**Product:** a life-size manikin of a pregnant woman, lying on her back, for training in birth and resuscitation

**Who and why**
- Midwifery schools and hospital training centres run it daily and pay for its repairs.
- One body must serve for labour, birth and cardiac arrest.

**Birth**
- The baby descends under power and can be turned to any position. Head and shoulders come out; the trainee completes the delivery.
- A birth takes anything from 5 minutes to 12 hours, against up to 100 N.
- A 20 mm finger beside the baby is squeezed with no more than 70 N.
- Trainees feel the baby through the belly, and examine a cervix in early labour.
- 100 ml of lubricant and wash water does no harm.

**Resuscitation**
- Compressions: 50 mm deep at 300 to 450 N, 100 to 120 a minute; hard pushes reach 500 N.
- A 500 ml breath lifts the chest by 20 mm or more.
- The airway is blocked until the head is tilted back, and clear by 20°.
- It takes an 80 mm oral airway and a 7.0 mm tracheal tube.

**Body**
- Hips bend 100° and spread 45°; limbs stay where they are put.
- Neck pulse, both heart sounds, blood pressure sounds at the left elbow, forearm veins for needle practice.
- Lies on a 900 mm wide ward mattress; two people lift it: 30 kg at most.

**Connections**
- 24 V, 5 A outside supply; 40 W drawn. No mains in the body. A stop button within reach.
- Instructor's computer by RS-485; air at 20 to 50 kPa through 4 mm tube; the centre's own blood pressure trainer.

**Service**
- The centre's staff change worn soft parts and lungs with ordinary hand tools.

**Volume and cost**
- 200 a year.
- Build cost below €3,500.

## Design

**What loads the body**

Three loads matter. The birth drive pushes with 100 N for hours, so I rate it at 130 N with a 260 N peak. A rescuer pushes the breastbone with up to 500 N, about a hundred times a minute. A leg hangs from its hip: I take 3 kg with its centre 300 mm out, which makes 9 N m.

**Hollow shells, few moulds**

At 200 a year, injection tools for a trunk and a set of limbs would eat the cost target. Solid foam limbs over a frame would need few tools, but foam tears at the joints and soaks up wash water. I choose rotationally moulded PVC, 5 mm thick in trunk, thighs and calves and 2 to 4 mm elsewhere. Thigh, shank, shin, upper arm and forearm are symmetrical, so one mould makes left and right. Openings are routed and holes drilled in jigs. The belly cover is the exception: it is injection moulded in TPE, because its barbed pegs and its speaker pocket come with it.

**Pushing a baby through a full trunk**

The obvious drive is a cylinder behind the baby. Head and shoulders need 210 mm of stroke, but only 195 mm lies between the baby's rump and the chest's moving plate. So the drive goes underneath: a carriage on two 12 mm rods, with a riser up to the baby's axis.

A belt would need current or a brake to hold for twelve hours. A Tr8 x 2 screw has a slope of 2/(π x 7) = 0.09, below its friction of about 0.15, and locks itself. It needs 130 x 2/(2π x 0.35) = 120 N mm, from a 0.55 N m stepper. Twelve hours means one 0.01 mm step every two seconds; five minutes means 0.7 mm/s, and the drive reaches 10.

The baby lies 86 mm above the screw. At 260 N that tips the carriage with 22 N m. Two ball bushes on each rod, 30 mm between centres, take 373 N each, against a rating of 410 N; that holds only once the motor's current caps the push at 260 N. The screw hangs on a 608 bearing in the front block, so the thrust stays off the motor's bearings.

**Turning it, and giving way**

A stepper with a 27:1 gearbox rides on the carriage and turns the baby with 2 N m, or 40 N at the head's 50 mm radius. A rigid coupling would pinch an examining finger with the full stiffness of the slide. I put a rubber mount between spindle and push rod, of at most about 50 N m a radian. The outlet's worst case is full stroke, 133 mm from the mount. There a 20 mm finger turns it 0.15 rad and feels up to 56 N. The price is a head that sags by about a centimetre.

Two ball plungers hold the doll on the rod, and the trainee draws it off.

**A soft outlet that wears and is changed**

The birth's cervix is a 2 mm silicone diaphragm, whose 56 mm opening stretches to about 100 mm round the head. A motorised cervix would add a mechanism in the wettest place. Early labour gets a separate insert, buttoned into the perineum and peeled out before a birth. A steel ring with five knurled nuts clamps perineum and cervix, so both change by hand.

For palpation the doll comes off its rod, and a hand bulb inflates a cushion that lifts it against a 28 mm foam wall under the cover.

**Keeping water off the drive**

A tray under the slide would catch water only after it had run over screw and rods. I hang a vacuum-formed ABS tub above the slide instead. The riser needs one slot in it; this lies on a ridge, under two rubber lips that the riser's prow parts. A sump under the cervix drains through a stoppered hose at the right hip.

**A chest that is pushed and blown up**

A foam block would take a set and give no depth signal. Four coil springs of 2.4 mm wire give 1.56 N/mm each. With 5 mm of preload, 50 mm of plate travel asks 55 x 1.56 x 4 = 343 N. Two guide rods stop the stroke at 60 mm on polyurethane rings, and a potentiometer between them reads depth.

One disposable lung bag of about 217 cm² lies between the steel pressure plate and a formed rib plate: 500 ml lifts the ribs 23 mm. Two posts in the breastbone carry compressions past the bag.

**A tongue that shuts the windpipe**

A valve worked by the head would need a linkage. Instead a foam tongue fixed in the head presses a limp length of windpipe flat on the neck's link. The pivot lies in the skull, 59 to 70 mm from the tongue's foot, so each degree of tilt lifts it 1 to 1.2 mm. It starts to lift at about 3° and clears the 13 mm tube at about 17°.

**Limbs that stay**

Ball joints would leave a third, unstopped rotation at hip and shoulder. I use a flat PVC knuckle with two separate axes, each with its own stop and friction. At the hip, 5,000 N from two nested disc springs presses on an acetal disc, but only under the knuckle's 25 mm wide face. That gives about 5,000 x 0.2 x 12 mm = 12 N m, and the springs' own face adds about 4. Against the spread, packs of nested disc springs squeeze two leather washers with 1,000 N, which gives about 2 x 1,000 x 0.38 x 14 mm = 11 N m. Knees, ankles, elbows and wrists are tongues between cheeks, squeezed on leather washers by spring packs that follow the wear. Both hips hang on one bent anchor of 8 mm S355, so their load goes through the chassis into the trunk's floor, and not into its side walls.

**Wires, air and sound**

Power, data, air, the cuff's sensor and the stop button enter through a panel in the left flank, so the back lies flat. One board drives both motors and reads the sensors; it sits on a hatch in the back. The carriage's leads run in a rolling loop beside the slide. Heart speakers lie under the left breast and in the cover, whose lead unplugs. An arm speaker in the left elbow has its own lead to the blood pressure trainer. A valve pulses two bladders under an opening collar. Rubber tubes make the veins.

**Assembly and service**

The outlet goes into the trunk first, then the chassis with its finished slide, the hip anchor and the chest guide. Head and limbs are bolted on from inside while the trunk is open. Liner, rotation unit and doll follow from above, then springs, lungs and skins. For new lungs, the chest skin peels off and the bag is drawn from under the lifted ribs. The pulse bladders snap into the neck, and pull out once the collar is off. The slot's lips lie on peel-off tape, and the lifting cushion on a hook-and-loop back.

**Check against the brief**

- Birth in 5 minutes to 12 hours, any position: met, with 210 mm of stroke and half a turn each way. Against 100 N: the drive is rated at 130 N, but how far the doll leans on its rubber mount under that push is to be tested.
- Finger squeeze: missed. It is 56 N at the outlet by calculation, but more on a finger that reaches further in, where the lever is shorter: 14 mm in, 50 x 0.02/0.119² = 71 N breaks the limit; to be tested. Thrust along the axis is limited only by motor current, without a force sensor. At low speed the motor could push well past 260 N, so the current must be set by measurement. Before release a force sensor must be in and tested that makes the drive back off before 70 N sideways or 130 N of thrust. Where it sits, and how its leads follow the doll's turns, has to be worked out. The doll is 103 mm wide at the arms, which leaves 21 of the lined outlet's 124 for a 20 mm finger. At 109 mm it would leave only 15: the finger would jam against the far rim, and the sensor would miss part of the squeeze.
- Belly and early-labour examination: provided, feel to be tested. The cushion has no cradle, so the doll may roll; one has to be designed.
- 100 ml of liquid: the sump holds an estimated 140 ml; the lips are to be tested.
- Compressions: narrowly missed as drawn. The breastbone lies nearly 8 mm under the skin, so 50 mm at the skin asks only (42 + 5) x 1.56 x 4 = 293 N. A firm pad must fill that gap, which gives 343 N; it isn't in the model yet. Every push also bends the 2.7 mm ABS rib plate over its two posts. Its life in daily use, the rate and pushes of 500 N are all to be tested.
- Chest rise: missed as drawn. The ribs rise 23 mm by calculation, but the same gap leaves about 15 at the skin. With the pad it should follow all the way, to be tested. The rib plate rises on two posts and can cock.
- Airway clear by 20°: 17° by geometry, to be tested. Both airways fit: the throat is about 85 mm long, and the tracheal tube, about 10 mm outside, has a 12 mm windpipe. But the jaw is fixed, so the tracheal tube goes in blind.
- Hips: met, 120° and 55°, with the thighs spread, the knees straight and the arms moved aside first for the full bend. Staying put: a straight leg held level asks 9 N m, and flexion gives about 16. A single disc spring would give 8, and a straight leg raised less than about 27° would sink. A straight leg raised and fully spread asks about 7 N m, and that joint gives about 11; the shoulder's spring packs would give no more than the 7. The stud's thread in the PVC knuckle bears 5,000/(0.75 x π x 10 x 29) = 7 MPa of shear, and the web under the packs 1,000/(π x 12.2 x 3) = 9 MPa, where rigid PVC takes about 30. The hold, and how far the PVC creeps, are to be tested. For arms, lower legs and head the holding moments still have to be calculated.
- Pulse and sounds: provided, to be tested. The left forearm's veins end open inside the shell, so needle practice there is dry: they must be led out of the shell, like the right one's.
- Mattress: met, about 670 mm wide as posed. Mass: estimated at 22.5 kg, to be weighed.
- 24 V, stop button, computer, air and trainer connections: met. 40 W: to be measured.
- Hand-tool service: met for outlet, skins, lungs, pulse bladders, the slot's lips and the lifting cushion. Lips and cushion need no screw through the tub; how long the lips' tape holds in the wet is to be tested. Missed for the tongue and the limp windpipe, which are glued in. Before release both must come off by hand or with hand tools. What holds the tongue against the link's push without glue, and how the windpipe's lower end is reached inside the neck, has to be worked out. The tongue has its way in: with the head off its pin, its 20 mm pass the 22 mm between the pin's bushes. The board means rolling the manikin over.
- Cost: not costed, so the €3,500 isn't shown; parts and moulds must be priced before release. Rotational moulding, shared moulds, stock motors and hand-posed limbs serve it.

There is no canal between cervix and vulva, and the doll's neck doesn't bend. Both keep the outlet simple; whether the schools can teach with that is still to be asked. The model has no force sensor, breastbone pad or cushion cradle yet, no way out for the left forearm's veins, and no other hold for tongue and windpipe than glue.

design.py (build123d, millimetres) builds the pieces and their assembly, and ends with product, the parts list, where each made piece names the folder of its shop programs. Its other words: bodies: what moves as one, the first standing still; joins: how the copies of a body hold; joints: a tree, each at 0 in the pose drawn; stops: copies that meet at the end of a range; couples: gears, screws, belts and cables; followers: pushed along until they touch; springs: their two ends; cables: drawn only; order: each copy with the way it comes from, and how far; show: about six seconds of the product at work; beside: lies by the product; bends: pressed aside as the other moves; carries: the load of its use; yearly: how many are made in a year; spec: the ratings, loads, sizes and flows of such a product; drives: what moves each axis; tools: tool points with their payload; unit: two parts of one bought reducer or screw. Part 1 of 5:

FILE: design.py
"""Birthing and resuscitation manikin. It lies on its back, head toward +y, its left side toward +x."""

import math
from bisect import bisect
from contextlib import contextmanager
from functools import cache
from typing import NamedTuple

from build123d import *


class Form(NamedTuple):
    """A sculpted body along X."""

    rows: tuple  # x, y0, y1, z0, z1, fullness (2 is an ellipse; or above, below), height of the widest line
    ends: tuple  # depth of the dome that closes each end
    swell: tuple = ()  # centre, radii, rise: swellings and hollows; those off the middle stand on both sides
    step: float = 12  # between sections
    around: int = 24  # points on a section
    front: float = 0  # how much closer they stand on the +Z side
    locks: tuple = (0, 0)  # number and depth of lengthwise ripples
    squash: tuple = ()  # point, normal, blend: the form is rounded off toward that plane
    start: float = -2.2  # angle at which each section starts, radians


# Skeleton
HIP = (150, -50, 98)
THIGH_L, SHANK_L, SHIN_L = 355, 240, 135
SHOULDER = (200, 548, 100)
SHOULDER_L, UPPER_ARM_L, FOREARM_L = 82, 135, 245
NECK = (0, 615, 116)
LEFT, RIGHT = 1, -1
SIDES = {LEFT: "left", RIGHT: "right"}

# Pose, and the range of each joint, from the body laid straight
LEG_POSE = {LEFT: dict(flex=50, spread=18.5, knee=100, twist=-36, ankle=15), RIGHT: dict(flex=46.6, spread=13, knee=93, twist=10, ankle=20)}
ARM_POSE = {LEFT: dict(swing=-7, lift=26, twist=87, elbow=27, wrist=5), RIGHT: dict(swing=-6, lift=9, twist=-92, elbow=0, wrist=0)}
HEAD_POSE, NECK_RISE = dict(turn=-4, tilt=0), 11
RANGES = dict(flex=(0, 120), spread=(0, 55), knee=(0, 120), ankle=(-30, 35), swing=(-10, 170), lift=(0, 80), twist=(-135, 135), elbow=(0, 110), wrist=(-45, 45), turn=(-45, 45), tilt=(-35, 10))

# Walls of the moulded shells
TRUNK_WALL, LEG_WALL, ARM_WALL, HEAD_WALL, FOOT_WALL, HAND_WALL, DOLL_WALL = 5, 5, 4, 3, 3, 2.5, 3

# Trunk, along y
CANAL_Z, OUTLET_Y, OUTLET_LEAN = 117, -90, 16
BELLY = ((200, 0, 200), (285, 190, 150), (0, 0, 82))
BREAST = ((456, 82, 190), (72, 66, 110), (0, 9, 42))
TRUNK = Form(
    (
        (-152, -192, 192, 4, 236, (1.9, 3.4), 80),
        (-40, -192, 192, -7, 206, (2.1, 3.4), 80),
        (90, -187, 187, -9, 192, (2.4, 3.4), 84),
        (250, -165, 165, -8, 196, (2.6, 3.6), 92),
        (400, -148, 148, -8, 202, (2.8, 3.6), 98),
        (480, -146, 146, -8, 204, (2.8, 3.5), 100),
        (550, -147, 147, -8, 188, (2.6, 3.4), 100),
        (614, -147, 147, -6, 176, (2.4, 3.2), 100),
    ),
    (110, 72),
    (BELLY, ((550, 146, 100), (72, 90, 70), (0, 22, 0)), ((-100, 0, 0), (90, 60, 60), (0, 0, 12))),
    15,
    56,
    squash=(((OUTLET_Y, 0, CANAL_Z), (-math.cos(math.radians(OUTLET_LEAN)), 0, math.sin(math.radians(OUTLET_LEAN))), 44),),
)

# Limbs: X runs toward the tip, Y along the pins, Z to the front
THIGH = Form(((-56, -56, 56, -70, 70, 2), (0, -56, 56, -70, 70, 2), (45, -57, 57, -73, 71, 2.1), (110, -60, 60, -74, 68, 2.2), (190, -56, 56, -65, 60, 2.2), (280, -47, 47, -50, 49, 2.4), (355, -44, 44, -44, 44, 2.7), (399, -44, 44, -44, 44, 2.7)), (56, 44), step=15)
SHANK = Form(((-44, -44, 44, -44, 44, 2.7), (0, -44, 44, -44, 44, 2.7), (50, -44, 44, -48, 42, 2.3), (120, -47, 47, -58, 39, 2.1), (185, -43, 43, -50, 38, 2), (240, -38, 38, -38, 38, 2), (290, -34, 34, -33, 35, 2)), (44, 30))
SHIN = Form(((-50, -42, 42, -46, 39, 2), (0, -38, 38, -38, 38, 2), (45, -35, 35, -35, 35, 2.1), (95, -32, 32, -33, 32, 2.4), (135, -32, 32, -32, 32, 2.8), (167, -32, 32, -32, 32, 2.8)), (30, 32))
FOOT = Form(
    (
        (-54, -29, 29, -68, -14, 2.4, -46),
        (-37, -30, 30, -69, 2, (2.4, 3), -46),
        (-22, -33, 33, -69, 22, (3.6, 3), -46),
        (0, -35, 35, -68, 31, (4.4, 3), -46),
        (22, -35, 35, -66, 23, (3.6, 3), -46),
        (48, -37, 36, -65, -2, (2.4, 3), -48),
        (85, -42, 40, -66, -24, (2.1, 3), -52),
        (120, -46, 43, -68, -38, (2.3, 3), -55),
        (152, -46, 38, -68, -45, (2.6, 3), -56),
    ),
    (19, 20),
    step=5,
    around=32,
)
TOES = (((118, -30), (160, -31), 11), ((118, -12), (160, -10), 8), ((116, 3), (156, 7), 7.5), ((112, 16), (149, 22.5), 7), ((106, 27), (139, 36.5), 6.5))  # root, tip, radius
TOE_CLEFTS = ((140, -19.3, 1, 2.5), (142, -2.9, 4, 2.5), (139, 12.6, 8, 2.5), (130, 26.5, 14, 2.5))  # x, y, angle, width
TOE_LEVEL = -56
DELTOID = Form(((-40, -40, 40, -42, 42, 2.5), (0, -40, 40, -42, 42, 2.5), (40, -40, 40, -42, 42, 2.2), (82, -38, 38, -38, 38, 2), (130, -36, 36, -36, 36, 2)), (40, 30))
UPPER_ARM = Form(((-50, -39, 39, -39, 39, 2), (0, -38, 38, -38, 38, 2), (45, -38, 38, -38, 41, 2), (100, -34, 34, -34, 34, 2.3), (135, -34, 34, -32, 32, 2.7), (167, -34, 34, -32, 32, 2.7)), (30, 32))
FOREARM = Form(((-32, -34, 34, -32, 32, 2.7), (0, -34, 34, -32, 32, 2.7), (60, -37, 37, -36, 36, 2.2), (140, -33, 33, -29, 30, 2.2), (205, -28, 28, -22, 23, 2.5), (245, -28, 28, -21, 21, 2.9), (266, -28, 28, -21, 21, 2.9)), (32, 21))
PALM = Form(((-21, -28, 28, -21, 21, 2.9, 0), (0, -28, 28, -21, 21, 2.9, 0), (28, -31, 34, -18, 19, 2.6, 0), (56, -36, 41, -15, 16, 2.8, 0), (80, -37, 42, -13, 13, 3, 0), (106, -35, 43, -12, 12, 3, 0)), (21, 24), step=4, around=32)
FINGERS = (((28, 16), (88, 55), 10), ((76, 28), (152, 35), 8.2), ((76, 11), (161, 14), 8.2), ((76, -6), (155, -7), 8), ((72, -23), (137, -27), 7.5))  # thumb first: root, tip, radius
FINGER_CLEFTS = ((74, 38.5, 19, 6), (92, 20.5, 3.6, 4), (95, 2.7, 0.6, 4), (90, -15.4, -2, 4))

# Head: X runs from the neck pivot to the crown, Z to the face
FACE = (
    ((90, 0, 85), (22, 28, 50), (0, 0, 5)),  # chin
    ((118, 0, 85), (12, 29, 50), (0, 0, 4.5)),  # lower lip
    ((137, 0, 85), (14, 30, 50), (0, 0, 5)),  # upper lip
    ((165, 0, 80), (21, 17, 50), (0, 0, 14)),  # tip of the nose
    ((183, 0, 75), (28, 14, 50), (0, 0, 8)),  # its bridge
    ((162, 12, 80), (16, 13, 50), (0, 0, 3.6)),  # its wings
    ((192, 31, 65), (18, 26, 50), (0, 0, -6)),  # eye sockets
    ((191, 32, 65), (11, 19, 50), (0, 0, 4)),  # lids
    ((211, 30, 62), (12, 34, 50), (0, 0, 3)),  # brows
    ((160, 44, 62), (30, 26, 50), (0, 0, 5)),  # cheeks
)
HEAD = Form(
    (
        (58, -53, 53, -52, 68, 2, 0),
        (80, -57, 57, -54, 78, 2, 0),
        (105, -63, 63, -62, 84, 2.2, 0),
        (140, -70, 70, -80, 83, (2.5, 2.2), 0),
        (180, -75, 75, -97, 76, (2.8, 2.2), 0),
        (220, -76, 76, -101, 71, (2.7, 2.2), -8),
        (292, -74, 74, -96, 66, 2.2, -22),
    ),
    (22, 82),
    FACE,
    7,
    56,
    0.55,
    start=-1.9,
)
EAR = Form(((-31, -35, 9, -14, 14, 2.2, 0), (0, -35, 9, -18, 16, 2.2, 0), (32, -35, 11, -20, 18, 2.2, 0)), (14, 16), (((3, 9, 0), (20, 9, 13), (0, -2.8, 0)),), 4, 40)
EAR_AT = (167, 76, 0)
NECK_R, NECK_L, NECK_ROUND = 52, 50, 10  # a ball in the trunk, and a short barrel under the collar

# Wig: X runs from the mattress up, Y toward the manikin's right, Z toward its feet, from WIG_AT
WIG_AT = (0, 800, 0)
WIG = Form(((-40, -122, 94, -96, 100, 2.4), (5, -114, 90, -100, 98, 2.4), (50, -98, 86, -108, 92, 2.4), (110, -88, 86, -117, 88, 2.4), (160, -80, 87, -114, 84, 2.5), (240, -76, 92, -112, 70, 2.6)), (20, 84), step=20, around=64, locks=(16, 1.2))


class Hinge(NamedTuple):
    """A tongue between two cheeks."""

    cheek: float  # radius of the cheek's end
    front: float  # angle of its front edge to the limb
    back: float  # and of its back edge
    tongue: float  # half width
    barrel: float  # from the pin to the floor of the slot
    lean: float  # of that floor, toward the back
    seat: float  # half width under the heads of the pin
    bush: float = 18  # diameter of the bushes that carry the pin and its clamp
    springs: str = "Light"
    pin: float = 8


KNEE = Hinge(24, 35, 24, 27, 46, 36, 42, 24, "Heavy")
ANKLE = Hinge(17, 32, 32, 18, 35, 0, 30)
ELBOW = Hinge(17, 30, 38, 20, 34, -28, 32)
WRIST = Hinge(13, 44, 44, 14, 24, 0, 26)
FRICTION_T, CHEEK_GAP, SLOT_PLAY = 1, 0.6, 0.6
PIN_SCREW, PIN_SCREW_L, PIN_HEAD, PIN_HEAD_T = 5, 16, 13, 1.8
PIN_PLAY, SEAT_D = 0.2, 14
SPRING_PACK = (12.5, 5.3, 3.3)  # outside, inside, height as fitted: a heavy one presses with 660 N, a light one with 290 N
NESTED_PACK = (12.5, 5.3, 5.6)  # the hip's, with 1000 N
PACK_BORE, PACK_HOLE, BUSH_RIM, BUSH_WEB = 13.5, 8.2, 1, 3
BUSH_RELIEF = (24, 0.5)  # a wider bush bears only on its rim
TAKE_UP = 1.5  # a sleeve ends so far short, so that its screws can be drawn up as the washers wear


class Knuckle(NamedTuple):
    """The flat link of a hip, shoulder or neck: its stud points along X, and the limb swings on it about Z."""

    thick: float
    radius: float
    reach: float  # from the pin to the face that turns on the trunk
    edges: tuple  # angles of the two edges that stop the limb
    stud: float
    stud_in: float  # depth of the stud in it
    stud_l: float
    stop: float  # from the stud to the stop pin
    disc: tuple  # diameter and thickness of the friction disc
    stop_pin: tuple  # its diameter and length, and how far it stands out
    seat: float  # half width of the limb under the heads of the pin
    bush: float
    springs: str = "Heavy"
    pin: float = 8
    pin_at: tuple = (0, 0)

    @property
    def tongue(self):
        return self.thick / 2


HIP_KNUCKLE = Knuckle(25, 55, 58, (0, 125), 10, 29, 55, 19, (54, 2), (10, 45, 10), 67, 32, "Nested", pin=12)
SHOULDER_KNUCKLE = Knuckle(20, 39.5, 41, (0, 100), 8, 24, 50, 26, (72, 2), (8, 35, 5.7), 40, 24)
NECK_KNUCKLE = Knuckle(20, 12, 54, (0, 8), 8, 29, 50, 16, (46, 2), (8, 35, 7), 64, 18, "Light", pin_at=(-134, -9))  # its pin lies in the skull
STOP_PLAY = 0.6
STOP_PLATE_T, STOP_PLATE_SINK, STOP_PLATE_SCREW_R, STOP_PLATE_SCREWS = 4, 0.3, 27, (75, 115, 155)
DISC_SPRINGS = {10: (20, 10.2, 3, 3.08), 8: (16, 8.2, 0.9, 1.05)}  # outside, inside, thickness, height as fitted: 5000 N from a nested pair, drawn as one, and 780 N
LARGE_WASHER, LIMB_WASHER, WASHER_M3 = (24, 8.4, 2), (15, 5.3, 1), (7, 3.2, 0.5)  # ISO 7093 M8 and M5, ISO 7089 M3

# Swivels of shins and upper arms
PLUG_D, PLUG_L, PLUG_FLOOR, PLUG_BORE, PLUG_HOLE, PLUG_RECESS = 63.9, 26, 8, 30, 8.2, (17, 2)
SOCKET_D, SEAM, PLUG_SCREW_AT, PLUG_SEAT, PLUG_SCREW_HOLE = 64, 0.5, 16, 35.5, 5.1
TWIST_STOP_R, TWIST_GROOVE, SWIVEL_SCREW_L, SWIVEL_SCREW_BORE = 22, (10.6, 6.5), 30, 4  # the left arm's lead runs through its swivel, which so has a stop
RIVET_NUTS = {8: (11, 19, 16, 1.5, 8), 5: (7, 12, 10, 1, 7)}  # hole, length, head, its height, length of the thread


class Bore(NamedTuple):
    """A drilled hole."""

    at: tuple
    way: tuple
    d: float  # of the thread, if it is tapped
    depth: float
    thread: float = 0  # tapped so deep
    sink: float = 0  # countersunk to this diameter
    reamed: bool = False


UP, DOWN, HEADWARD, FOOTWARD = (0, 0, 1), (0, 0, -1), (0, 1, 0), (0, -1, 0)
PITCH = {2: 0.4, 3: 0.5, 4: 0.7, 5: 0.8, 6: 1, 8: 1.25, 10: 1.5}
CLEAR = {2: 2.4, 3: 3.4, 4: 4.5, 5: 5.5, 6: 6.6}
CAP_HEADS = {2: 3.8, 3: 5.5, 4: 7, 5: 8.5, 6: 10, 8: 13}
KEYS = {2: 1.5, 3: 2, 4: 2.5, 5: 3, 6: 4, 8: 6}
LOCKNUTS = {4: (7, 3.2, 5), 6: (10, 5.2, 7), 8: (13, 6.8, 9.2), 10: (16, 8.4, 11.4)}  # across flats, hexagon's height, whole height
LEAD_IN, TIGHT, GLUE_GAP = 0.5, 0.015, 0.05
STANDING, HANGING = (Align.CENTER, Align.CENTER, Align.MIN), (Align.CENTER, Align.CENTER, Align.MAX)


def both(*spots):
    """Each spot on the left and on the right."""
    return [(side * x, *rest) for x, *rest in spots for side in SIDES]


def whole(*half):
    """An outline from the corners of its +x half."""
    return [*half, *[(-x, *rest) for x, *rest in half[::-1] if x]]


# Openings of the trunk: corners x, y, radius
TOP_OPENING = whole((52, -48, 30), (128, 60, 150), (105, 330, 400), (114, 545, 30))
TOP_OPENING_FLOOR = 140
HIP_OPENING = [(-79, -86, 38), (48, -86, 62), (112, 42, 48), (-60, 108, 32)]
HIP_OPENING_AIM, HIP_OPENING_DEPTH = (45, 15), 48  # outward and upward, degrees
OUTLET_D, NECK_OPENING_D, NECK_OPENING_DEPTH = 130, 120, 46
SHOULDER_FACE = SHOULDER[0] - SHOULDER_KNUCKLE.reach - SHOULDER_KNUCKLE.disc[1] - STOP_PLATE_T
PANEL_AT, PANEL_YAW, PANEL_LEAN = (150.5, 345, 68), 6.5, 3
PANEL, PANEL_WINDOW, PANEL_SCREW_X, PANEL_T = (176, 36), 19, 81, 2
PANEL_HOLES = dict(air=(-60, 12.2), power=(-30, 12.2), data=(0, 12.2), stop=(30, 12.2), cuff=(60, 12.2))

# Belly cover and chest skin, in plan
COVER_T, CHEST_SKIN_T, SKIN_GAP = 3, 2, 0.05
COVER_ARCH = ((64, -66), (34, -59), (0, -56))
COVER_EDGE = ((64, -66), (88, -38), (114, 0), (147, 68), (155, 140)), ((155, 140), (151, 210), (139, 290), (112, 358), (60, 401), (0, 420))
COVER_APEX = (0, 170, 2000)  # the cover's edge leans toward this point, for a draft of 4 to 8 degrees
COVER_PEGS = ((-35, 70), (20, 58), (90, 48), (170, 45), (250, 44), (320, 46))  # on each side: y, degrees above the widest line
SKIN_PEGS = ((345, 22), (400, 20), (455, 18), (490, 20), (525, 42), (556, 58), (556, 78))
PEG_D, PEG_HOLE, PEG_TIP, COVER_BARB, SKIN_BARB = 6.8, 7, 7, 8, 8.5  # cover and chest skin are peeled off by hand
BELLY_PAD, BELLY_PAD_T, COVER_OFF = whole((54, -28, 30), (122, 66, 150), (101, 330, 40)), 28, 250  # a foam wall under the cover
PAD_PEGS, PAD_HOLE = both((55, 130), (50, 280)), 5
LEAD_POST, LEAD_POST_L, TIE = (86, 60), 46, (2.5, 1)  # the speaker's lead is tied to a longer peg
NAVEL, NIPPLE = (0, 128, 11, 4), (90, 457, 6, 5)  # x, y, radius, height
CHEST_SKIN, CHEST_SKIN_Z = whole((170, 325, 0), (170, 502, 0), (136, 502, 8), (122, 567, 40)), 120
GROIN_CREASE = ((55, 46), (65, 82), 4, 0.8)  # on the face of the outlet: from, to, diameter, depth
STUD_CAP, STUD_POST, STUD_RING = (15, 2), (3.5, 12), (12, 3)
PERINEUM_STUDS, FLANK_STUD = both((75, 12)), (95, 8)  # the latter: y, degrees above the widest line
PERINEUM_T, PERINEUM_OPENING = 3, (33, 53)
PERINEUM_FLANGE = whole((74, -73, 36), (86, -20, 60), (86, 22, 20), (56, 48, 10), (32, 76, 40), (0, 88, 18))
TAB_SEAM = ((58, 50), (44, 40), 2, 0.8)  # across the flange, over each stud: from, to, diameter, depth
MOUND = ((2, 58, -68, 82), (10, 52, -64, 74), (14, 40, -58, 61))  # height, half width, bottom, top
CERVIX_T, CERVIX_OPEN, CERVIX_BEAD = 2, 56, 5  # the doll's head stretches its opening by three quarters
CLAMPED_FLANGE, RING_SPACER, SPACER_HOLE = (82, 3), 5, 8.2  # radius, thickness: the ring squeezes those of perineum and cervix by a sixth, down to its spacers
CERVIX_BACK = -TRUNK_WALL - RING_SPACER
CERVIX_RING_T, CERVIX_RING_D, CERVIX_RING_BORE, CERVIX_SCREW_R, CERVIX_SCREW_ANGLES = 4, 162, 133, 75, (-54, 22, 90, 158, 234)
CERVIX_SLEEVE = (3, 10, 4)  # wall, mean length, slant of its end: it pads the ring's bore, and drips into the liner
KNURLED_NUT = (16, 9.2, 8, 5.2)  # DIN 466 M4: diameter and height, and those of its collar
CERVIX_APEX, CERVIX_DOME, CERVIX_GRIP, CLOSED_CERVIX_T = 9, 150, 0.3, 2.5  # the closed cervix, which is buttoned into the perineum's opening for examinations
CERVIX_RIM, CERVIX_BARB = (5, 2.5), (2.5, 5, 10)  # width and thickness of the rim before the perineum; width, foot and top of the barb behind it
CERVIX_OS = (-27, 6, 10)  # below the middle, half width, half height

# Head
MOUTH_AT, MOUTH = 127.5, (42, 17)
THROAT, THROAT_WALL, THROAT_GAP, THROAT_BEND = (48, 25), 2, 0.25, (34, 30, 60)  # its bend: height, radius, angle; it takes an 80 mm oral airway
AIRWAY_D, AIR_TUBE_D, WINDPIPE_D = 6, 4, 13  # the windpipe takes a 7.0 tracheal tube, passed blind
GULLET_AT, NASAL_PORT_Z = -14, 42
SOFT_WINDPIPE, WINDPIPE_WALL = (55, 100), 0.4  # its limp length lies on the neck's knuckle, so far from the skull's pin
# The tongue presses the windpipe shut; it lifts from 3 degrees of back tilt, and is clear of it at 17
TONGUE, TONGUE_T = [*[(MOUTH_AT - THROAT[1] / 2, z, 2) for z in (52, 83)], (90, 82, 12), (78, 72, 20), (69, 44, 60), (64, -2, 3), (80, -8, 3), (92, 34, 20)], 20  # x, z, radius
NOSTRIL_AT, NOSTRIL_LEAN, NOSTRIL_D = (154, 7, 90), 40, 7
DENTURE, DENTURE_Z = (26, 4, 9), 87
EYE_AT, EYE, EYEBALL, IRIS_D = (191, 32), (24, 9), (27, 44, 28), 8  # eyeball: y and z of its centre, radius
BLADDER_AT, BLADDER_ANGLE, BLADDER_D = 26, 40, 12
TUBE_HOLE = (30, 2, 22)  # y, z, diameter
NECK_WINDOWS = {-1: (12, 58), 1: (-6, 56)}  # the knuckle is cemented in one at each end of the neck: height of its middle, length
NAPE_WINDOW, NAPE_FLOORS = (70, 50, 8), (10, 38)  # two of them make the opening under the skull
COLLAR_FROM, COLLAR_TO, COLLAR_R, COLLAR_BORE, COLLAR_FLARE = 0, 70, (76, 73), NECK_R, 66
COLLAR_SQUEEZE = 0.5
COLLAR_SLIT, COLLAR_SLIT_ANGLE, COLLAR_TAPE = 2, 60, (50, 60, 2)  # it opens behind the right ear; tape: width, degrees, thickness
HAIRLINE = [(822, 280, 0), (818, 212, 25), (796, 186, 12), (816, 150, 25), (790, 124, 25), (730, 122, 20), (690, 50, 0), (650, 50, 0), (650, 280, 0)]  # y, z, radius
HAIR_PARTING = (156, 738)  # the hair falls on both sides of the neck: width, as far as y

# Chassis
CHASSIS_T, PLATE_T, BASE_T = 4, 3, 5
DECK = TRUNK_WALL + CHASSIS_T
CHASSIS = whole((60, -15, 5), (78, 66, 4), (105, 66, 6), (105, 86, 6), (80, 86, 4), (80, 550, 10), (55, 550, 3), (55, 465, 4))
CHASSIS_WINDOWS, CHASSIS_WINDOW = [(0, 165), (0, 295)], (70, 100)
FLOOR_SCREWS, ANCHOR_BOLTS, ANCHOR_STUDS, ANCHOR_STUD = both((68, 240), (68, 468)), both((50, 28)), both((40, -2), (40, 57)), (6, 20)
ANCHOR_Y, ANCHOR_EYE, ANCHOR_T, ANCHOR_BEND, ANCHOR_KNEE = (-15, 68), 32, 8, 18, 28  # its arms start to lean at the knee
ANCHOR_HALF = HIP[0] - HIP_KNUCKLE.reach - HIP_KNUCKLE.disc[1]
PILLAR_L, BOARD_PILLAR_L, POST_STUD = 45, 10, 6
CABLE_CLAMP, CLAMP_WINDOW, RISER_CLAMP_Z, DECK_CLAMP = (15, 10, 7), (11, 4.5), 74, (70, 420)

# Descent slide
STROKE, SCREW_Z, SCREW_D, SCREW_L, LEAD = 210, 31, 8, 300, 2
ROD_X, ROD_D, BUSH = 42, 12, (21, 30)
SLIDE_FRONT, BLOCK_T, SLIDE_W, BLOCK_H, BLOCK_SCREW_X = 80, 12, 116, dict(front=34, motor=44), 27
BEARING_BOSS = (13, 7, 5)  # half width at its foot and top, height: the riser's prow passes beside it
SLIDE_REAR = SLIDE_FRONT + SCREW_L
BUFFER, BUFFER_X = (10, 3), 27
CARRIAGE_L, CARRIAGE_Z = 60, (11, 44)
CARRIAGE_Y = SLIDE_FRONT + BLOCK_T + BUFFER[1] + STROKE
NUT_FLANGE, NUT_BARREL, NUT_CIRCLE, NUT_POCKET, NUT_BORE = (22, 3.5), (10.2, 15), 16, (23, 8), 10.5
NEMA17, NEMA17_PITCH, NEMA17_PILOT, DESCENT_MOTOR_L = 42.3, 31, 22, 48
SCREW_BEARING, SPINDLE_BEARING = (8, 12.5, 22, 7), (12, 14.9, 21, 5)  # 608 and 6801: bore, inner ring, outside, width
SCREW_OUT, THRUST_NUT, BEARING_SHOULDER = 10, (16, 9), 18  # the thrust nut hangs the screw on the front bearing, so that the motor's bearings are spared
SWITCH_X, SWITCH_Y, SWITCH, SWITCH_PITCH = -66.8, (355, 105), (19.8, 10.2, 6.4), 9.5
SWITCH_HINGE, SWITCH_LEVER, SWITCH_ANGLES = (-8.6, 7.6), (16, 0.3, 3.6), (3.7, 12.5)  # lever pressed, free
SWITCH_PLATE, SWITCH_SLOTS, SWITCH_SETTING = (-31, 11, 14), (-15, -24), 1.2  # its ends and width; each switch can be set so far either way

# Rotation unit; lengths run from the housing's front toward the feet
HOUSING_Y, HOUSING_W, HOUSING_H, HOUSING_L, HOUSING_THROAT, REAR_BEARING = 295, 54, 50, 55, 18, -30
RISER, RISER_R, RISER_PROW, RISER_X, RISER_PITCH, RISER_SINK = (14, 30), 5, 14, 20, 16, 8  # its prow parts the lips of the liner's slot
RISER_Y, RISER_H = CARRIAGE_Y + RISER[1] / 2, CANAL_Z - HOUSING_H / 2 - CARRIAGE_Z[1]
GEARBOX, GEARBOX_CIRCLE, GEARBOX_SHAFT, TURN_MOTOR_L, GEARBOX_GRIP = (42, 35), 35, (8, 20, 3.5), 34, 19
GEARBOX_PILOT = 25  # face of a 42 mm planetary gearbox: four M4 on 35
SPINDLE_D, SPINDLE_TIP, SPINDLE_HUB, SPINDLE_END, SPINDLE_SET = 12, 21, 19, -51, -43
SPINDLE_SEAT, KEY_HOLE = SPINDLE_D + 0.005, 6.5  # k5 under both bearings; the set screw is driven through a hole in the housing's top
CIRCLIP = (11.5, 14.8, 1)  # DIN 471 12: groove, outside, thickness
ADAPTER_D, ADAPTER_BORE, NOSE_D, ADAPTER, FLAG, MAGNET, MAGNET_R = 24, 12, 11.96, (5, 32), (46, 4), (6, 3), 18
# A rubber mount of about 50 N m a radian joins the two adapters. The doll gives way to a finger in the outlet with under 60 N,
# and under a slanting pull it lies down on the outlet before the spindle bears 9 N m.
MOUNT, MOUNT_STUD, STUD_SET = (40, 20), (8, 10), 4  # a set screw locks each stud, so far from the mount
MOUNT_END = ADAPTER[1] + MOUNT[1]
PUSH_ROD, RUMP, DRAW_OFF = (60, 102), 64, 150  # the drive brings head and shoulders out; the trainee then draws the doll off the push rod
SOCKET_FLANGE, SOCKET_NECK, SOCKET_TAIL, SOCKET_BORE = 38, (31, 78), (22, 107), 12.1  # the doll's socket: diameters, and where they end
DOG, DOG_R, DOG_OUT = (3, 10), 9, 5  # two pins turn the doll
DETENT_AT, DETENT_GROOVE, PLUNGER, PLUNGER_BALL, PLUNGER_STROKE = 72, (2, 0.5), (4, 9), 2.5, 0.8  # two ball plungers let it go at about 25 N
CLIP_AT, CLIP_WIRE, CLIP_HOLE = 14, 2, 2.2
SENSOR, SENSOR_SCREW_R = (17, 7, 3.5), 27
HOOD_T, HOOD_L, HOOD_H, HOOD_GAP, HOOD_SCREWS = 1.5, 126, 48, 2, [(-20, 12), (20, 46)]

# Liner
LINER_T, LINER_SIDE_T, LINER_DRAFT, LINER_R, LINER_PILLAR_L = 2.7, 2.5, 10, 8, 70
LINER_FLOOR, LINER_RIM = 52, DECK + LINER_PILLAR_L + LINER_T
LINER = whole((56, -92, 22), (60, 10, 60), (89, 110, 60), (89, 364, 25))  # at the floor
LINER_FLANGE, LINER_PILLARS = whole((104, -104, 10), (104, 396, 20)), both((97, 76), (70, 388))  # it hangs by its flange, so that no screw pierces the tub
SUMP_FLOOR, SUMP_BRIM, SUMP_SLOPE = 30.5, 43.5, (10, 40)  # the sump reaches under the cervix, and holds 140 ml
CANAL_NOTCH = whole((90, -120, 7), (90, -75, 7))  # down to the sump's brim
SLOT_W, SLOT_Y, RIDGE_HALF, RIDGE_H, RIDGE_SLOPE = 24, (60, 360), 20, 4, 25  # the slot lies on a ridge, and ends 25 past the riser, so that it traps no finger
LINER_CUTS = {
    "slot for the riser": [(RISER_X + x, y, radius) for x, y, radius in whole(*[(SLOT_W / 2, y, 7) for y in SLOT_Y])],
    **{f"notch for the {SIDES[side]} hip": [(side * x, y, radius) for x, y, radius in ((77, -120, 7), (125, -120, 7), (125, 34, 7), (77, 34, 12))] for side in SIDES},
}
LIP, LIP_GAP = (21, 1), 0.2  # two rubber lips on the ridge's flanks meet as a roof over the whole slot
LIP_NOTCH = ((0, -29, 5), (7.6, -10, 15), (7.6, 21, 3), (0, 23, 2))  # from the lip's edge and the parked riser: the lips lie flat round it and its leads, and take no set
SUMP_DRAIN, DRAIN_ELBOW, DRAIN_HOSE_D = Bore((0, -45, SUMP_FLOOR), DOWN, 6, 4), (20, 10, 20), 8  # elbow: flange, drop, reach
STOPPER, STOPPER_AT = (12, 16), (-114, 40)  # the drain hose is drawn out at the right hip, to empty the sump
WEEP_HOLE = Bore((0, -32, 0), UP, 8, 8)
PLACENTA, PLACENTA_AT = (42, 62, 14), (-41.5, 292)  # half width, half length, thickness
CUSHION, CUSHION_AT = (74, 130, 6), (-41, 160)  # for palpation the doll is taken off its rod, and the bulb lifts it 80 mm on this cushion

# Doll: X runs from the rump to the crown, Z to its front
DOLL = Form(
    (
        (-10, -34, 34, -42, 30, 2.3, -8),
        (35, -35, 35, -50, 26, 2.3, -10),
        (95, -35, 35, -55, 24, 2.3, -14),
        (150, -33, 33, -52, 21, 2.4, -14),
        (172, -30, 30, -45, 19, 2.2, -12),
        (190, -29, 29, -37, 25, 2, -8),
        (212, -40, 40, -43, 44, 2, -2),
        (243, -47, 47, -51, 50, 2, 0),
        (295, -47, 47, -52, 50, 2, 0),
    ),
    (32, 52),
    (
        ((226, 0, 48), (13, 12, 25), (0, 0, 6)),  # nose
        ((238, 17, 46), (12, 14, 25), (0, 0, -3)),  # eyes
        ((210, 0, 43), (9, 16, 25), (0, 0, 3)),  # chin
        ((234, 46, -2), (17, 20, 13), (0, 4, 0)),  # ears
        ((156, 33, -9), (40, 30, 34), (0, 15, 0)),  # shoulders, which lead the cervix onto the arms
        ((130, 20, 17), (50, 30, 30), (0, 8, 16)),  # breast, which leads it onto the knees
    ),
    7,
    32,
    0.4,
)
DOLL_LEG = (((0, 0), (82, 0), 15), ((82, -3), (8, 21), 11), ((8, 21), (-22, 20), 9))  # thigh, shin, foot: root, tip, radius
DOLL_ARM = (((10, 1), (-48, -5), 12), ((-48, -5), (-92, 4), 9.5), ((-92, 4), (-114, 5), 8))
DOLL_HIP, DOLL_HIP_ANGLE, DOLL_LEG_FLAT = (32, 23.5, 30), 33, 10
DOLL_SHOULDER, DOLL_ARM_FLAT = (137, 44, -7), 7.5  # 103 wide at the arms: a 20 mm finger has room beside them in the outlet
LIMB_BEVEL, LIMB_GAP, LIMB_LAND, STEP_DRAFT = 30, 0.5, 52, 5  # each limb's bevelled nose lies on a land, close behind a step of the body
DOLL_SCREW_L, LIMB_SLEEVE, LIMB_SQUEEZE = 25, (8, 5.3, 12), 1.5  # the screw is tight on the sleeve, and its washer squeezes the limb

# Chest
CHEST_Y, CHEST_STROKE, PRESSURE_Z = 478, 60, 166
BASE_Z = DECK + PILLAR_L + BASE_T
CHEST_SPRINGS = both((62, -32), (62, 32))
BASE_PLATE, BASE_NOTCH, NECK_TAB = (164, 104), (50, 20), 26  # the notch passes the descent motor
NECK_TAB_Y = NECK[1] - NECK_KNUCKLE.reach - NECK_KNUCKLE.disc[1]
PRESSURE_PLATE = whole((33, -52, 10), (33, -131, 12), (99, -131, 20), (104, -72, 60), (104, 15, 30), (72, 52, 25))  # its two lobes pass beside the hood
RIB_SCREWS = both((97, -58))
CHEST_RISE, RIB_POST_D, RIB_POST_SHOULDER, RIB_POST_HEAD = 45, 8, 10, (14, 3)  # the lungs lift the rib plate 28 mm with 600 ml, and to its stop with 970 ml
RIB_SPRING_D, RIB_SPRING_WIRE, RIB_SPRING_COILS, RIB_SPRING_FREE, RIB_SPRING_L = 11.8, 0.7, 12, 64, 60
CUP, CUP_BORE, CUP_FLOOR = (36, 20), 32, 3
SPRING_D, SPRING_WIRE, SPRING_COILS, SPRING_FREE = 30, 2.4, 10, 106
SPRING_L = PRESSURE_Z - BASE_Z - 2 * CUP_FLOOR
GUIDE_X, GUIDE_SPAN, GUIDE_BUSH, GUIDE_POCKET = 29, 28, (14, 10), 21  # each rod runs in two wrapped bushes, one at each end of the span
CHEST_BUFFER, STOP_WASHER = (20, 11.5, 3), (20, 5.3, 1.2)  # a buffer ring grips each end of a rod, and meets the block
GUIDE_BLOCK = (84, 26, PRESSURE_Z - CHEST_STROKE - CHEST_BUFFER[2] - BASE_Z)
GUIDE_L = CHEST_STROKE + GUIDE_SPAN + 2 * CHEST_BUFFER[2]
GUIDE_SCREW_X, DEPTH_SENSOR, DEPTH_ROD, DEPTH_ROD_OUT = 12, (9.5, 90), (3, 82), 4
ROD_NUT = (5.5, 2.4)  # ISO 4032 M3: across flats, height
RIB_T, RIB_PAN_H, RIB_DRAFT, RIBS, STERNUM = 2.7, 7, 20, (-24, -8, 8, 24), (34, 62, 25)
RIB_PAN = whole((39, -46, 16), (39, -125, 10), (90, -125, 16), (90, 18, 24), (66, 46, 18))  # the room for the lungs
STERNUM_POSTS = [(0, 15.5), (0, -15.5)]
BREATH_SENSOR, BREATH_SENSOR_Y = (20, 16, 8), 32
LUNG_T, LUNG_INSET, LUNG_WINDOW, STOMACH = 5, 2, (48, 14), (70, 30, 12)
LUNG_VALVE, LUNG_VALVE_AT, LUNG_INLET, LUNG_TAP = (20, 23), (30, 34), (-18, 0, -13), 5  # it hangs from the bag through the pressure plate, and lets the breath out inside the trunk

# Electrics
BOARD, BOARD_Y, BOARD_Z, BOARD_T = (104, 70), 524, TRUNK_WALL + BOARD_PILLAR_L, 1.6
HATCH, HATCH_GAP, HATCH_SCREWS = whole((76, 484, 8), (76, 560, 14)), 0.4, both((67, 495), (67, 540))  # the board comes out through the back on its hatch
BOARD_HOLES = both((47.5, -30.5), (47.5, 18))
SOCKETS = {  # x, y, JST series: only sockets of one pin-out share a series and a pin count
    "out switch": (-36, -29, "PH"), "home switch": (-26, -29, "PH"), "descent": (-13, -29, "XH"), "depth": (0.5, -29, "XH"), "rotation": (14, -29, "XH"), "index": (27, -29, "XH"), "valve": (37.5, -29, "PH"),
    "power": (46, -19, "VH"), "stop": (46, -9, "XH"), "data": (46, 4, "PH"), "cuff": (46, 28, "XH"), "fetal heart": (-46, -17, "ZH"), "breath": (-46, -5.5, "XH"), "heart": (-46, 6, "ZH"),
}
SPEAKER, HEART_AT, SPEAKER_PAD, FETAL_SPEAKER_AT, SOUND_CHAMBER = (40, 5.5), (62, 462), 30, (55, 50), 14  # both speakers lie right under the skin
POCKET_LIP, SPEAKER_LEAD_D = 1.5, 2.5
JACK_AT, JACK_BODY, JACK_NECK, JACK_NUT = (95, 58), (9, 10.5, 10), (6, 4.5), (8, 1.8)  # the cover's lead plugs into the liner's flange
JACK_PIN, JACK_GRIP = (3.5, 14), (8, 24)  # 3.5 mm jack
ARM_SPEAKER, ARM_SPEAKER_AT, ARM_SPEAKER_LEAN = (18, 4), (92, 0, 34.2), 7  # over the artery, in the crook of the elbow
SOUND_HOLE = 3  # the stethoscope is put over it
VALVE, VALVE_AT, VALVE_PITCH = (15, 42, 22), (44, 412), 34
BULB_AT, BULB_HEADING, BULB, BULB_NOZZLE = (249, -62), 86, (42, 72), 32
PAD_AT, PAD = (222, 22), (52, 70, 22)
LEAD_PLUG_AT, LEAD_PLUG_HEADING = (292, 535, 6), -70
HANK_AT, HANK_HEADING = (252, 650), 23


# Sculpting


def through(stations, values):
    """A fair curve (natural cubic spline) through values at stations."""
    n = len(stations)
    h = [b - a for a, b in zip(stations, stations[1:])]
    up, rhs, bend = [0.0] * n, [0.0] * n, [0.0] * n
    for i in range(1, n - 1):
        pivot = 2 * (h[i - 1] + h[i]) - h[i - 1] * up[i - 1]
        up[i] = h[i] / pivot
        rhs[i] = (6 * ((values[i + 1] - values[i]) / h[i] - (values[i] - values[i - 1]) / h[i - 1]) - h[i - 1] * rhs[i - 1]) / pivot
    for i in range(n - 2, 0, -1):
        bend[i] = rhs[i] - up[i] * bend[i + 1]

    def at(x):
        i = min(max(bisect(stations, x) - 1, 0), n - 2)
        b = (x - stations[i]) / h[i]
        a = 1 - b
        return a * values[i] + b * values[i + 1] + ((a**3 - a) * bend[i] + (b**3 - b) * bend[i + 1]) * h[i] ** 2 / 6

    return at


@cache
def surface(form):
    """The form's point at s along it and angle t round it, the whole of s, and the height of its widest line at x."""
    rows = [(*r[:5], *(r[5] if isinstance(r[5], tuple) else (r[5], r[5])), r[6] if len(r) > 6 else (r[3] + r[4]) / 2) for r in form.rows]
    curves = [through([r[0] for r in rows], [r[k] for r in rows]) for k in range(1, 8)]
    first, last = rows[0][0] + form.ends[0], rows[-1][0] - form.ends[1]
    arcs = [(depth + (r[4] - r[3]) / 2) * math.pi / 4 for depth, r in zip(form.ends, (rows[0], rows[-1]))]
    length = last - first + sum(arcs)
    swell = [((x, side * y, z), radii, Vector(u, side * v, w)) for (x, y, z), radii, (u, v, w) in form.swell for side in ((1, -1) if y else (1,))]

    def point(s, t):
        x, full = first + s - arcs[0], 1
        if s < arcs[0]:
            x, full = first - form.ends[0] * math.cos(a := s / arcs[0] * math.pi / 2), math.sin(a)
        elif s > length - arcs[1]:
            x, full = last + form.ends[1] * math.cos(a := (length - s) / arcs[1] * math.pi / 2), math.sin(a)
        y0, y1, z0, z1, above, below, mid = (curve(x) for curve in curves)
        across, up = math.cos(t), math.sin(t) * (z1 - z0) / 2
        high, n = (z1 - mid, above) if up > 0 else (mid - z0, below)
        reach = full * (abs(across) ** n + abs(up / high) ** n) ** (-1 / n)
        reach *= 1 + full * form.locks[1] * math.sin(form.locks[0] * t + math.sin(3 * t)) * 2 / (y1 - y0)
        p = (x, (y0 + y1) / 2 + reach * across * (y1 - y0) / 2, mid + reach * up)
        out = Vector(p)
        for centre, radii, rise in swell:
            if (q := sum(((a - b) / r) ** 2 for a, b, r in zip(p, centre, radii))) < 1:
                out += rise * (1 - q) ** 2 * (1 + q)
        for at, way, blend in form.squash:
            past = (out - Vector(at)).dot(Vector(way)) + 0.55 * blend
            out -= Vector(way) * 0.85 * (0 if past < 0 else past**2 / (2 * blend) if past < blend else past - blend / 2)
        return out

    return point, length, curves[-1]


def under(form, s, t, wall):
    """The point that lies wall under the form's surface, and the outward normal there."""
    point = surface(form)[0]
    normal = (point(s, t + 0.01) - point(s, t - 0.01)).cross(point(s + 0.5, t) - point(s - 0.5, t)).normalized()
    return point(s, t) - normal * wall, normal


@cache
def skin(form, wall=0):
    """The form lofted through its sections; with wall, the room inside it (or, if negative, a layer over it)."""
    point, length, _ = surface(form)
    count, tip, sections = 6 * math.ceil(length / form.step / 6), min(form.step / 2, 4), []
    turns = [2 * math.pi * (j + 0.37) / form.around + form.start for j in range(form.around)]
    turns = [t + form.front * math.cos(t) for t in turns]
    for i in range(count + 1):
        s = tip + (length - 2 * tip) * i / count
        points = [under(form, s, t, wall)[0] if wall else point(s, t) for t in turns]
        if i in (0, count):
            middle = sum(points, Vector()) / len(points)
            way = (points[0] - middle).cross(points[form.around // 4] - middle).normalized()
            points = [p - way * (p - middle).dot(way) for p in points]
        sections.append(Wire([Edge.make_spline(points, periodic=True, parameters=list(range(form.around + 1)))]))
    return Solid.make_loft(sections)


def polar(radius, angle, centre=(0, 0)):
    return (centre[0] + radius * math.cos(math.radians(angle)), centre[1] + radius * math.sin(math.radians(angle)))


def rod(d, start, way, length):
    """A cylinder from start along way."""
    return Solid.make_cylinder(d / 2, length, Plane(start, z_dir=way)).rotate(Axis(start, way), 37)


def capsule(root, tip, radius):
    """A finger, toe or limb: round at both ends."""
    length = (Vector(tip) - Vector(root)).length
    with BuildPart() as part:
        with BuildSketch():
            with Locations((length / 2, 0)):
                SlotCenterToCenter(length, 2 * radius)
            split(bisect_by=Plane.XZ)
        revolve(axis=Axis.X)
    along = (Vector(tip) - Vector(root)).normalized()
    return Plane(root, x_dir=along, z_dir=along.cross(Vector(0.1, 0.6, 0.8))).location * part.part


def vee(x, radius, start, end, reach=600):
    """In the XZ plane: the sector from angle start to end about the pin at x, grown by radius."""
    with BuildSketch(Plane.XZ) as sketch:
        with BuildLine():
            a, b = polar(radius, start - 90, (x, 0)), polar(radius, end + 90, (x, 0))
            Polyline(a, polar(reach, start, a), polar(reach, (start + end) / 2, (x, 0)), polar(reach, end, b), b)
            if end - start < 180:
                ThreePointArc(b, polar(-radius, (start + end) / 2, (x, 0)), a)
            else:
                Line(b, a)
        make_face()
    return sketch.sketch


def seat(at, way, wall, d=SEAT_D):
    """The shallow round seat of a screw's head, as the mould forms it."""
    with BuildPart() as part:
        add(rod(d + 2 * wall, Vector(at) - Vector(way) * wall, way, 30))
        if wall:
            fillet(part.edges().filter_by(GeomType.CIRCLE).sort_by(Axis(at, way))[0], wall)
    return part.part


def side_seats(x, half, wall):
    return [seat((x, side * half, 0), (0, side, 0), wall) for side in SIDES]


def cheeks(hinge, x, way, wall):
    """What is left of a limb that ends in cheeks at x; way is 1 at its far end, -1 at its near end."""
    edges = (180 - hinge.front, 180 + hinge.back) if way > 0 else (-hinge.back, hinge.front)
    return extrude(vee(x, hinge.cheek - wall, *edges), amount=100, both=True, mode=Mode.PRIVATE)


def slot_floor(hinge, x, way):
    """The floor of the slot between two cheeks; its normal points out of the limb."""
    u, w = polar(1, hinge.lean)
    normal = Vector(way * u, 0, -w)
    return Plane(Vector(x, 0, 0) - normal * hinge.barrel, x_dir=(0, 1, 0), z_dir=normal)


def slot(floor, width):
    return floor.location * Solid.make_box(width, 300, 150, Plane((-width / 2, -150, 0)))


def recesses(hinge, x, start, end, wall):
    """The room that the cheeks sweep on both sides of a tongue; its two edges are the joint's stops."""
    outline = vee(x, hinge.cheek + CHEEK_GAP + wall, start, end, 200)
    with BuildPart() as part:
        extrude(Pos(0, hinge.tongue - wall, 0) * outline, amount=60, dir=(0, 1, 0))
        if wall:
            fillet(part.edges().group_by(Axis.Y)[0], wall)
        mirror(about=Plane.XZ)
    return part.part


def beyond(at, way, size=400):
    """All that lies past the plane through at."""
    return Plane(at, z_dir=way).location * Solid.make_box(size, size, size, Plane((-size / 2, -size / 2, 0)))


def leg_frames(side):
    """Hip knuckle, thigh, shank, shin and foot."""
    q = LEG_POSE[side]
    knuckle = Pos(side * HIP[0], *HIP[1:]) * Rot(0, 0, -90) * Rot(0, -q["flex"], 0)
    thigh = knuckle * Rot(0, 0, side * q["spread"])
    shank = thigh * Pos(THIGH_L, 0, 0) * Rot(0, q["knee"], 0)
    shin = shank * Pos(SHANK_L, 0, 0) * Rot(q["twist"], 0, 0)
    return knuckle, thigh, shank, shin, shin * Pos(SHIN_L, 0, 0) * Rot(0, q["ankle"], 0)


def arm_frames(side):
    """Shoulder knuckle, shoulder, upper arm, forearm and hand."""
    q = ARM_POSE[side]
    knuckle = Pos(side * SHOULDER[0], *SHOULDER[1:]) * Rot(0, 0, -90) * Rot(0, -q["swing"], 0)
    shoulder = knuckle * Rot(0, 0, side * q["lift"])
    upper = shoulder * Pos(SHOULDER_L, 0, 0) * Rot(q["twist"], 0, 0)
    forearm = upper * Pos(UPPER_ARM_L, 0, 0) * Rot(0, -q["elbow"], 0)
    return knuckle, shoulder, upper, forearm, forearm * Pos(FOREARM_L, 0, 0) * Rot(0, -q["wrist"], 0)


ALONG_Y = Rot(0, 0, 90)
NECK_FRAME = Pos(NECK) * ALONG_Y * Rot(HEAD_POSE["turn"], 0, 0)
HEAD_FRAME = NECK_FRAME * Rot(0, -NECK_RISE, 0)
NECK_ROOT = NECK_FRAME * Plane((0, 0, 0), x_dir=(-1, 0, 0), z_dir=HEADWARD).location
SKULL_PIN = HEAD_FRAME.inverse() * NECK_ROOT * Pos(NECK_KNUCKLE.pin_at)  # in the head: X along the knuckle, Z along the pin
WIG_FRAME = Plane(WIG_AT, x_dir=(0, 0, 1), z_dir=(0, -1, 0)).location
OUTLET = Pos(0, OUTLET_Y, CANAL_Z) * Rot(90 - OUTLET_LEAN, 0, 0)
PANEL_FRAME = Pos(PANEL_AT) * Rot(0, 0, 90 + PANEL_YAW) * Rot(90 + PANEL_LEAN, 0, 0)
OUTER = TRUNK._replace(swell=(*TRUNK.swell, BREAST), step=11, around=60, front=0.5)


def facing(at, way):
    """A place at a point, with its Z along way."""
    return Plane(at, z_dir=way).location


def spot(place, *at):
    return tuple((place * Pos(*at)).position)


def heading(place, *way):
    return tuple(Vector(spot(place, *way)) - place.position)


def outline(corners):
    """A face from corners x, y, radius."""
    points, edges = [Vector(x, y) for x, y, _ in corners], []
    for k, (_, _, radius) in enumerate(corners):
        p = points[k]
        back, on = (points[k - 1] - p).normalized(), (points[(k + 1) % len(points)] - p).normalized()
        half = math.radians(back.get_angle(on)) / 2
        run = radius / math.tan(half)
        edges.append((p + back * run, p + (back + on).normalized() * (radius / math.sin(half) - radius), p + on * run) if radius else (p,))
    arcs = [Edge.make_three_point_arc(*e) for e in edges if len(e) == 3]
    face = Face(Wire(arcs + [Edge.make_line(edges[k - 1][-1], e[0]) for k, e in enumerate(edges)]))
    return face if face.normal_at().Z > 0 else -face


def prism(face, z0, z1, place=Location()):
    return place * Solid.extrude(Pos(0, 0, z0) * face, (0, 0, z1 - z0))


def oblong(length, width, radius):
    return outline(whole((length / 2, -width / 2, radius), (length / 2, width / 2, radius)))


def drill(bores):
    """Cuts the holes from the part that is being built."""
    holes = [rod(b.d - PITCH[b.d] if b.thread else b.d, b.at, b.way, b.depth) for b in bores]
    threads = [rod(b.d, b.at, b.way, b.thread) for b in bores if b.thread]
    sinks = [Solid.make_cone(b.sink / 2, 0, b.sink / 2, Plane(b.at, z_dir=b.way)) for b in bores if b.sink]
    for cuts in filter(None, (holes, threads, sinks)):
        add(cuts, mode=Mode.SUBTRACT)


def arc_slot(radius, width, start, end):
    with BuildSketch() as sketch:
        SlotArc(Edge.make_three_point_arc(*(polar(radius, a) for a in (start, (start + end) / 2, end))), width)
    return sketch.face()


def stop_slot(knuckle, start, end):
    """The arc slot that a knuckle's stop pin runs in, about the origin."""
    return arc_slot(knuckle.stop, knuckle.stop_pin[0] + STOP_PLAY, start, end)


# Limbs. Each ..._body() is the shape of the mould; with a wall, it is the room inside the moulding.


def pin_bores(x, half, d, depth, way=(0, 1, 0), z=0):
    """A pair of holes in line, from both sides."""
    return [Bore(tuple(Vector(x, 0, z) + Vector(way) * side * half), tuple(Vector(way) * -side), d, depth) for side in SIDES]


def cheek_bores(joint, x, way=(0, 1, 0), z=0):
    return pin_bores(x, joint.seat + 6, joint.bush, 19, way, z)


def tongue_bores(hinge, x):
    return pin_bores(x, hinge.tongue, hinge.bush, 8)


def slot_width(joint):
    return 2 * (joint.tongue + FRICTION_T) + SLOT_PLAY


def knuckle_slot(k):
    """Floor and width of the slot that takes a knuckle."""
    return Plane((k.bush / 2, 0, 0), x_dir=UP, z_dir=(-1, 0, 0)), slot_width(k)


def cheek_slot(hinge, x, way):
    return slot_floor(hinge, x, way), slot_width(hinge)

def rivet_nut_bore(x):
    return Bore((x, 0, 0), (-1, 0, 0), RIVET_NUTS[8][0], 10)


PLUG_SOCKET_BORES = pin_bores(PLUG_SCREW_AT, PLUG_SEAT, PLUG_SCREW_HOLE, 10)
THIGH_SLOTS = [cheek_slot(KNEE, THIGH_L, 1), knuckle_slot(HIP_KNUCKLE)]
THIGH_BORES = cheek_bores(KNEE, THIGH_L) + cheek_bores(HIP_KNUCKLE, 0, UP)
SHANK_BORES = [*tongue_bores(KNEE, 0), rivet_nut_bore(SHANK_L)]
SHIN_SLOTS = [cheek_slot(ANKLE, SHIN_L, 1)]
SHIN_BORES = cheek_bores(ANKLE, SHIN_L) + PLUG_SOCKET_BORES
FOOT_BORES = tongue_bores(ANKLE, 0)
SHOULDER_SLOTS = [knuckle_slot(SHOULDER_KNUCKLE)]
SHOULDER_BORES = [*cheek_bores(SHOULDER_KNUCKLE, 0, UP), rivet_nut_bore(SHOULDER_L)]
LEAD_BORE, TWIST_STOP_BORE = Bore((62, 0, 42), DOWN, 5, 12), Bore((SHOULDER_L, TWIST_STOP_R, 0), (-1, 0, 0), 6.1, 8)
ARM_SPEAKER_LAND = Pos(ARM_SPEAKER_AT) * Rot(0, ARM_SPEAKER_LEAN, 0)
UPPER_ARM_BORES = [*tongue_bores(ELBOW, UPPER_ARM_L), *PLUG_SOCKET_BORES, Bore(ARM_SPEAKER_AT, heading(ARM_SPEAKER_LAND, *DOWN), SOUND_HOLE, ARM_WALL + 3)]
FOREARM_SLOTS = [cheek_slot(ELBOW, 0, -1), cheek_slot(WRIST, FOREARM_L, 1)]
VEIN_BORES = [*pin_bores(48, 38, 5, 10), Bore((40, 38, 0), FOOTWARD, 5, 10), *[Bore((x, 0, 30), DOWN, 5, 10) for x in (150, 165)], Bore((110, 0, -34), UP, 5, 10)]
FOREARM_BORES = cheek_bores(ELBOW, 0) + cheek_bores(WRIST, FOREARM_L) + VEIN_BORES
HAND_BORES = tongue_bores(WRIST, 0)


def plug_socket():
    """Bored through the end wall and the pads behind the screws' seats, so that the plug bears on both."""
    return rod(SOCKET_D, (0, 0, 0), (1, 0, 0), PLUG_L + 1)


def thigh_body(wall=0):
    with BuildPart() as body:
        add(skin(THIGH, wall))
        add(cheeks(KNEE, THIGH_L, 1, wall), mode=Mode.INTERSECT)
    return body.part


def make_thigh():
    with BuildPart() as thigh:
        add(thigh_body())
        add([slot(*s) for s in THIGH_SLOTS], mode=Mode.SUBTRACT)
        add(thigh_body(LEG_WALL), mode=Mode.SUBTRACT)
        drill(THIGH_BORES)
    return thigh.part


def shank_body(wall=0):
    with BuildPart() as body:
        add(skin(SHANK, wall))
        add(recesses(KNEE, 0, 180 - KNEE.front, 180 + KNEE.back + RANGES["knee"][1], wall), mode=Mode.SUBTRACT)
        add(beyond((SHANK_L - wall, 0, 0), (1, 0, 0)), mode=Mode.SUBTRACT)
    return body.part


def make_shank():
    with BuildPart() as shank:
        add(shank_body())
        add(shank_body(LEG_WALL), mode=Mode.SUBTRACT)
        drill(SHANK_BORES)
    return shank.part


def shin_body(wall=0):
    with BuildPart() as body:
        add(skin(SHIN, wall))
        add(cheeks(ANKLE, SHIN_L, 1, wall), mode=Mode.INTERSECT)
        add(beyond((SEAM + wall, 0, 0), (-1, 0, 0)), mode=Mode.SUBTRACT)
        add(side_seats(PLUG_SCREW_AT, PLUG_SEAT, wall), mode=Mode.SUBTRACT)
    return body.part


def make_shin():
    with BuildPart() as shin:
        add(shin_body())
        add([*(slot(*s) for s in SHIN_SLOTS), plug_socket()], mode=Mode.SUBTRACT)
        add(shin_body(ARM_WALL), mode=Mode.SUBTRACT)
        drill(SHIN_BORES)
    return shin.part


def clefts(roots, wall):
    """The round-ended gaps between fingers or toes."""
    return [prism(Pos(50, 0) * lozenge(100 + width + 2 * wall, width + 2 * wall).rotate(Axis.Z, 90), -100, 100, Pos(x, y) * Rot(0, 0, angle)) for x, y, angle, width in roots]


def foot_body(wall=0):
    """The left foot: X toward the toes, Z up the shin."""
    low, high = RANGES["ankle"]
    with BuildPart() as body:
        add(skin(FOOT, wall))
        add(recesses(ANKLE, 0, 90 - ANKLE.front + low, 90 + ANKLE.back + high, wall), mode=Mode.SUBTRACT)
        for root, tip, radius in TOES:
            add(capsule((*root, TOE_LEVEL), (*tip, TOE_LEVEL), radius - wall))
        add(clefts(TOE_CLEFTS, wall), mode=Mode.SUBTRACT)
    return body.part


@cache
def make_left_foot():
    with BuildPart() as foot:
        add(foot_body())
        add(foot_body(FOOT_WALL), mode=Mode.SUBTRACT)
        drill(FOOT_BORES)
    return foot.part


def make_right_foot():
    return mirror(make_left_foot(), Plane.XZ)


def shoulder_body(wall=0):
    with BuildPart() as body:
        add(skin(DELTOID, wall))
        add(beyond((SHOULDER_L - wall, 0, 0), (1, 0, 0)), mode=Mode.SUBTRACT)
    return body.part


@cache
def make_right_shoulder():
    with BuildPart() as shoulder:
        add(shoulder_body())
        add([slot(*s) for s in SHOULDER_SLOTS], mode=Mode.SUBTRACT)
        add(shoulder_body(ARM_WALL), mode=Mode.SUBTRACT)
        drill(SHOULDER_BORES)
    return shoulder.part


def make_left_shoulder():
    with BuildPart() as shoulder:
        add(make_right_shoulder())
        drill([LEAD_BORE, TWIST_STOP_BORE])
    return shoulder.part


def upper_arm_body(wall=0):
    with BuildPart() as body:
        add(skin(UPPER_ARM, wall))
        add(recesses(ELBOW, UPPER_ARM_L, -ELBOW.back, ELBOW.front + RANGES["elbow"][1], wall), mode=Mode.SUBTRACT)
        add(beyond((SEAM + wall, 0, 0), (-1, 0, 0)), mode=Mode.SUBTRACT)
        add(side_seats(PLUG_SCREW_AT, PLUG_SEAT, wall), mode=Mode.SUBTRACT)
        add(seat(ARM_SPEAKER_AT, heading(ARM_SPEAKER_LAND, *UP), wall, ARM_SPEAKER[0] + 2), mode=Mode.SUBTRACT)
    return body.part


def make_upper_arm():
    with BuildPart() as arm:
        add(upper_arm_body())
        add(plug_socket(), mode=Mode.SUBTRACT)
        add(upper_arm_body(ARM_WALL), mode=Mode.SUBTRACT)
        drill(UPPER_ARM_BORES)
    return arm.part


def forearm_body(wall=0):
    with BuildPart() as body:
        add(skin(FOREARM, wall))
        add(cheeks(ELBOW, 0, -1, wall), mode=Mode.INTERSECT)
        add(cheeks(WRIST, FOREARM_L, 1, wall), mode=Mode.INTERSECT)
    return body.part


def make_forearm():
    with BuildPart() as forearm:
        add(forearm_body())
        add([slot(*s) for s in FOREARM_SLOTS], mode=Mode.SUBTRACT)
        add(forearm_body(ARM_WALL), mode=Mode.SUBTRACT)
        drill(FOREARM_BORES)
    return forearm.part


def hand_body(wall=0):
    """The left hand: thumb at +Y, palm toward +Z."""
    low, high = RANGES["wrist"]
    with BuildPart() as body:
        add(skin(PALM, wall))
        add(recesses(WRIST, 0, 180 - WRIST.front - high, 180 + WRIST.back - low, wall), mode=Mode.SUBTRACT)
        for root, tip, radius in FINGERS:  # they lie straight in the parting
            add(capsule((*root, 0), (*tip, 0), radius - wall))
        add(clefts(FINGER_CLEFTS, wall), mode=Mode.SUBTRACT)
    return body.part


@cache
def make_left_hand():
    with BuildPart() as hand:
        add(hand_body())
        add(hand_body(HAND_WALL), mode=Mode.SUBTRACT)
        drill(HAND_BORES)
    return hand.part


def make_right_hand():
    return mirror(make_left_hand(), Plane.XZ)


# Trunk and its covers


def trunk_point(form, y, angle):
    """Point and normal on the trunk at y, so many degrees round from the widest line of its left side."""
    point, length, _ = surface(form)
    low, high, t = 0, length, math.pi - math.radians(angle)
    for _ in range(30):
        s = (low + high) / 2
        low, high = (s, high) if point(s, t).X < y else (low, s)
    return [v.rotate(Axis.Z, 90) for v in under(form, s, t, 0)]


def trunk_top(x, y):
    """Point and normal on the front of the body."""
    low, high = 0, 180
    for _ in range(21):
        angle = (low + high) / 2
        point, normal = trunk_point(OUTER, y, angle)
        low, high = (angle, high) if point.X > x else (low, angle)
    return (x, y, point.Z), tuple(normal)


def trunk_height(x, y):
    return trunk_top(x, y)[0][2]


def hip_opening(side):
    """Place and outline of a thigh's opening."""
    place = Pos(side * HIP[0], *HIP[1:]) * Rot(0, 0, side * HIP_OPENING_AIM[0]) * Rot(90 - HIP_OPENING_AIM[1], 0, 0)
    return place, outline([(side * x, y, radius) for x, y, radius in HIP_OPENING])
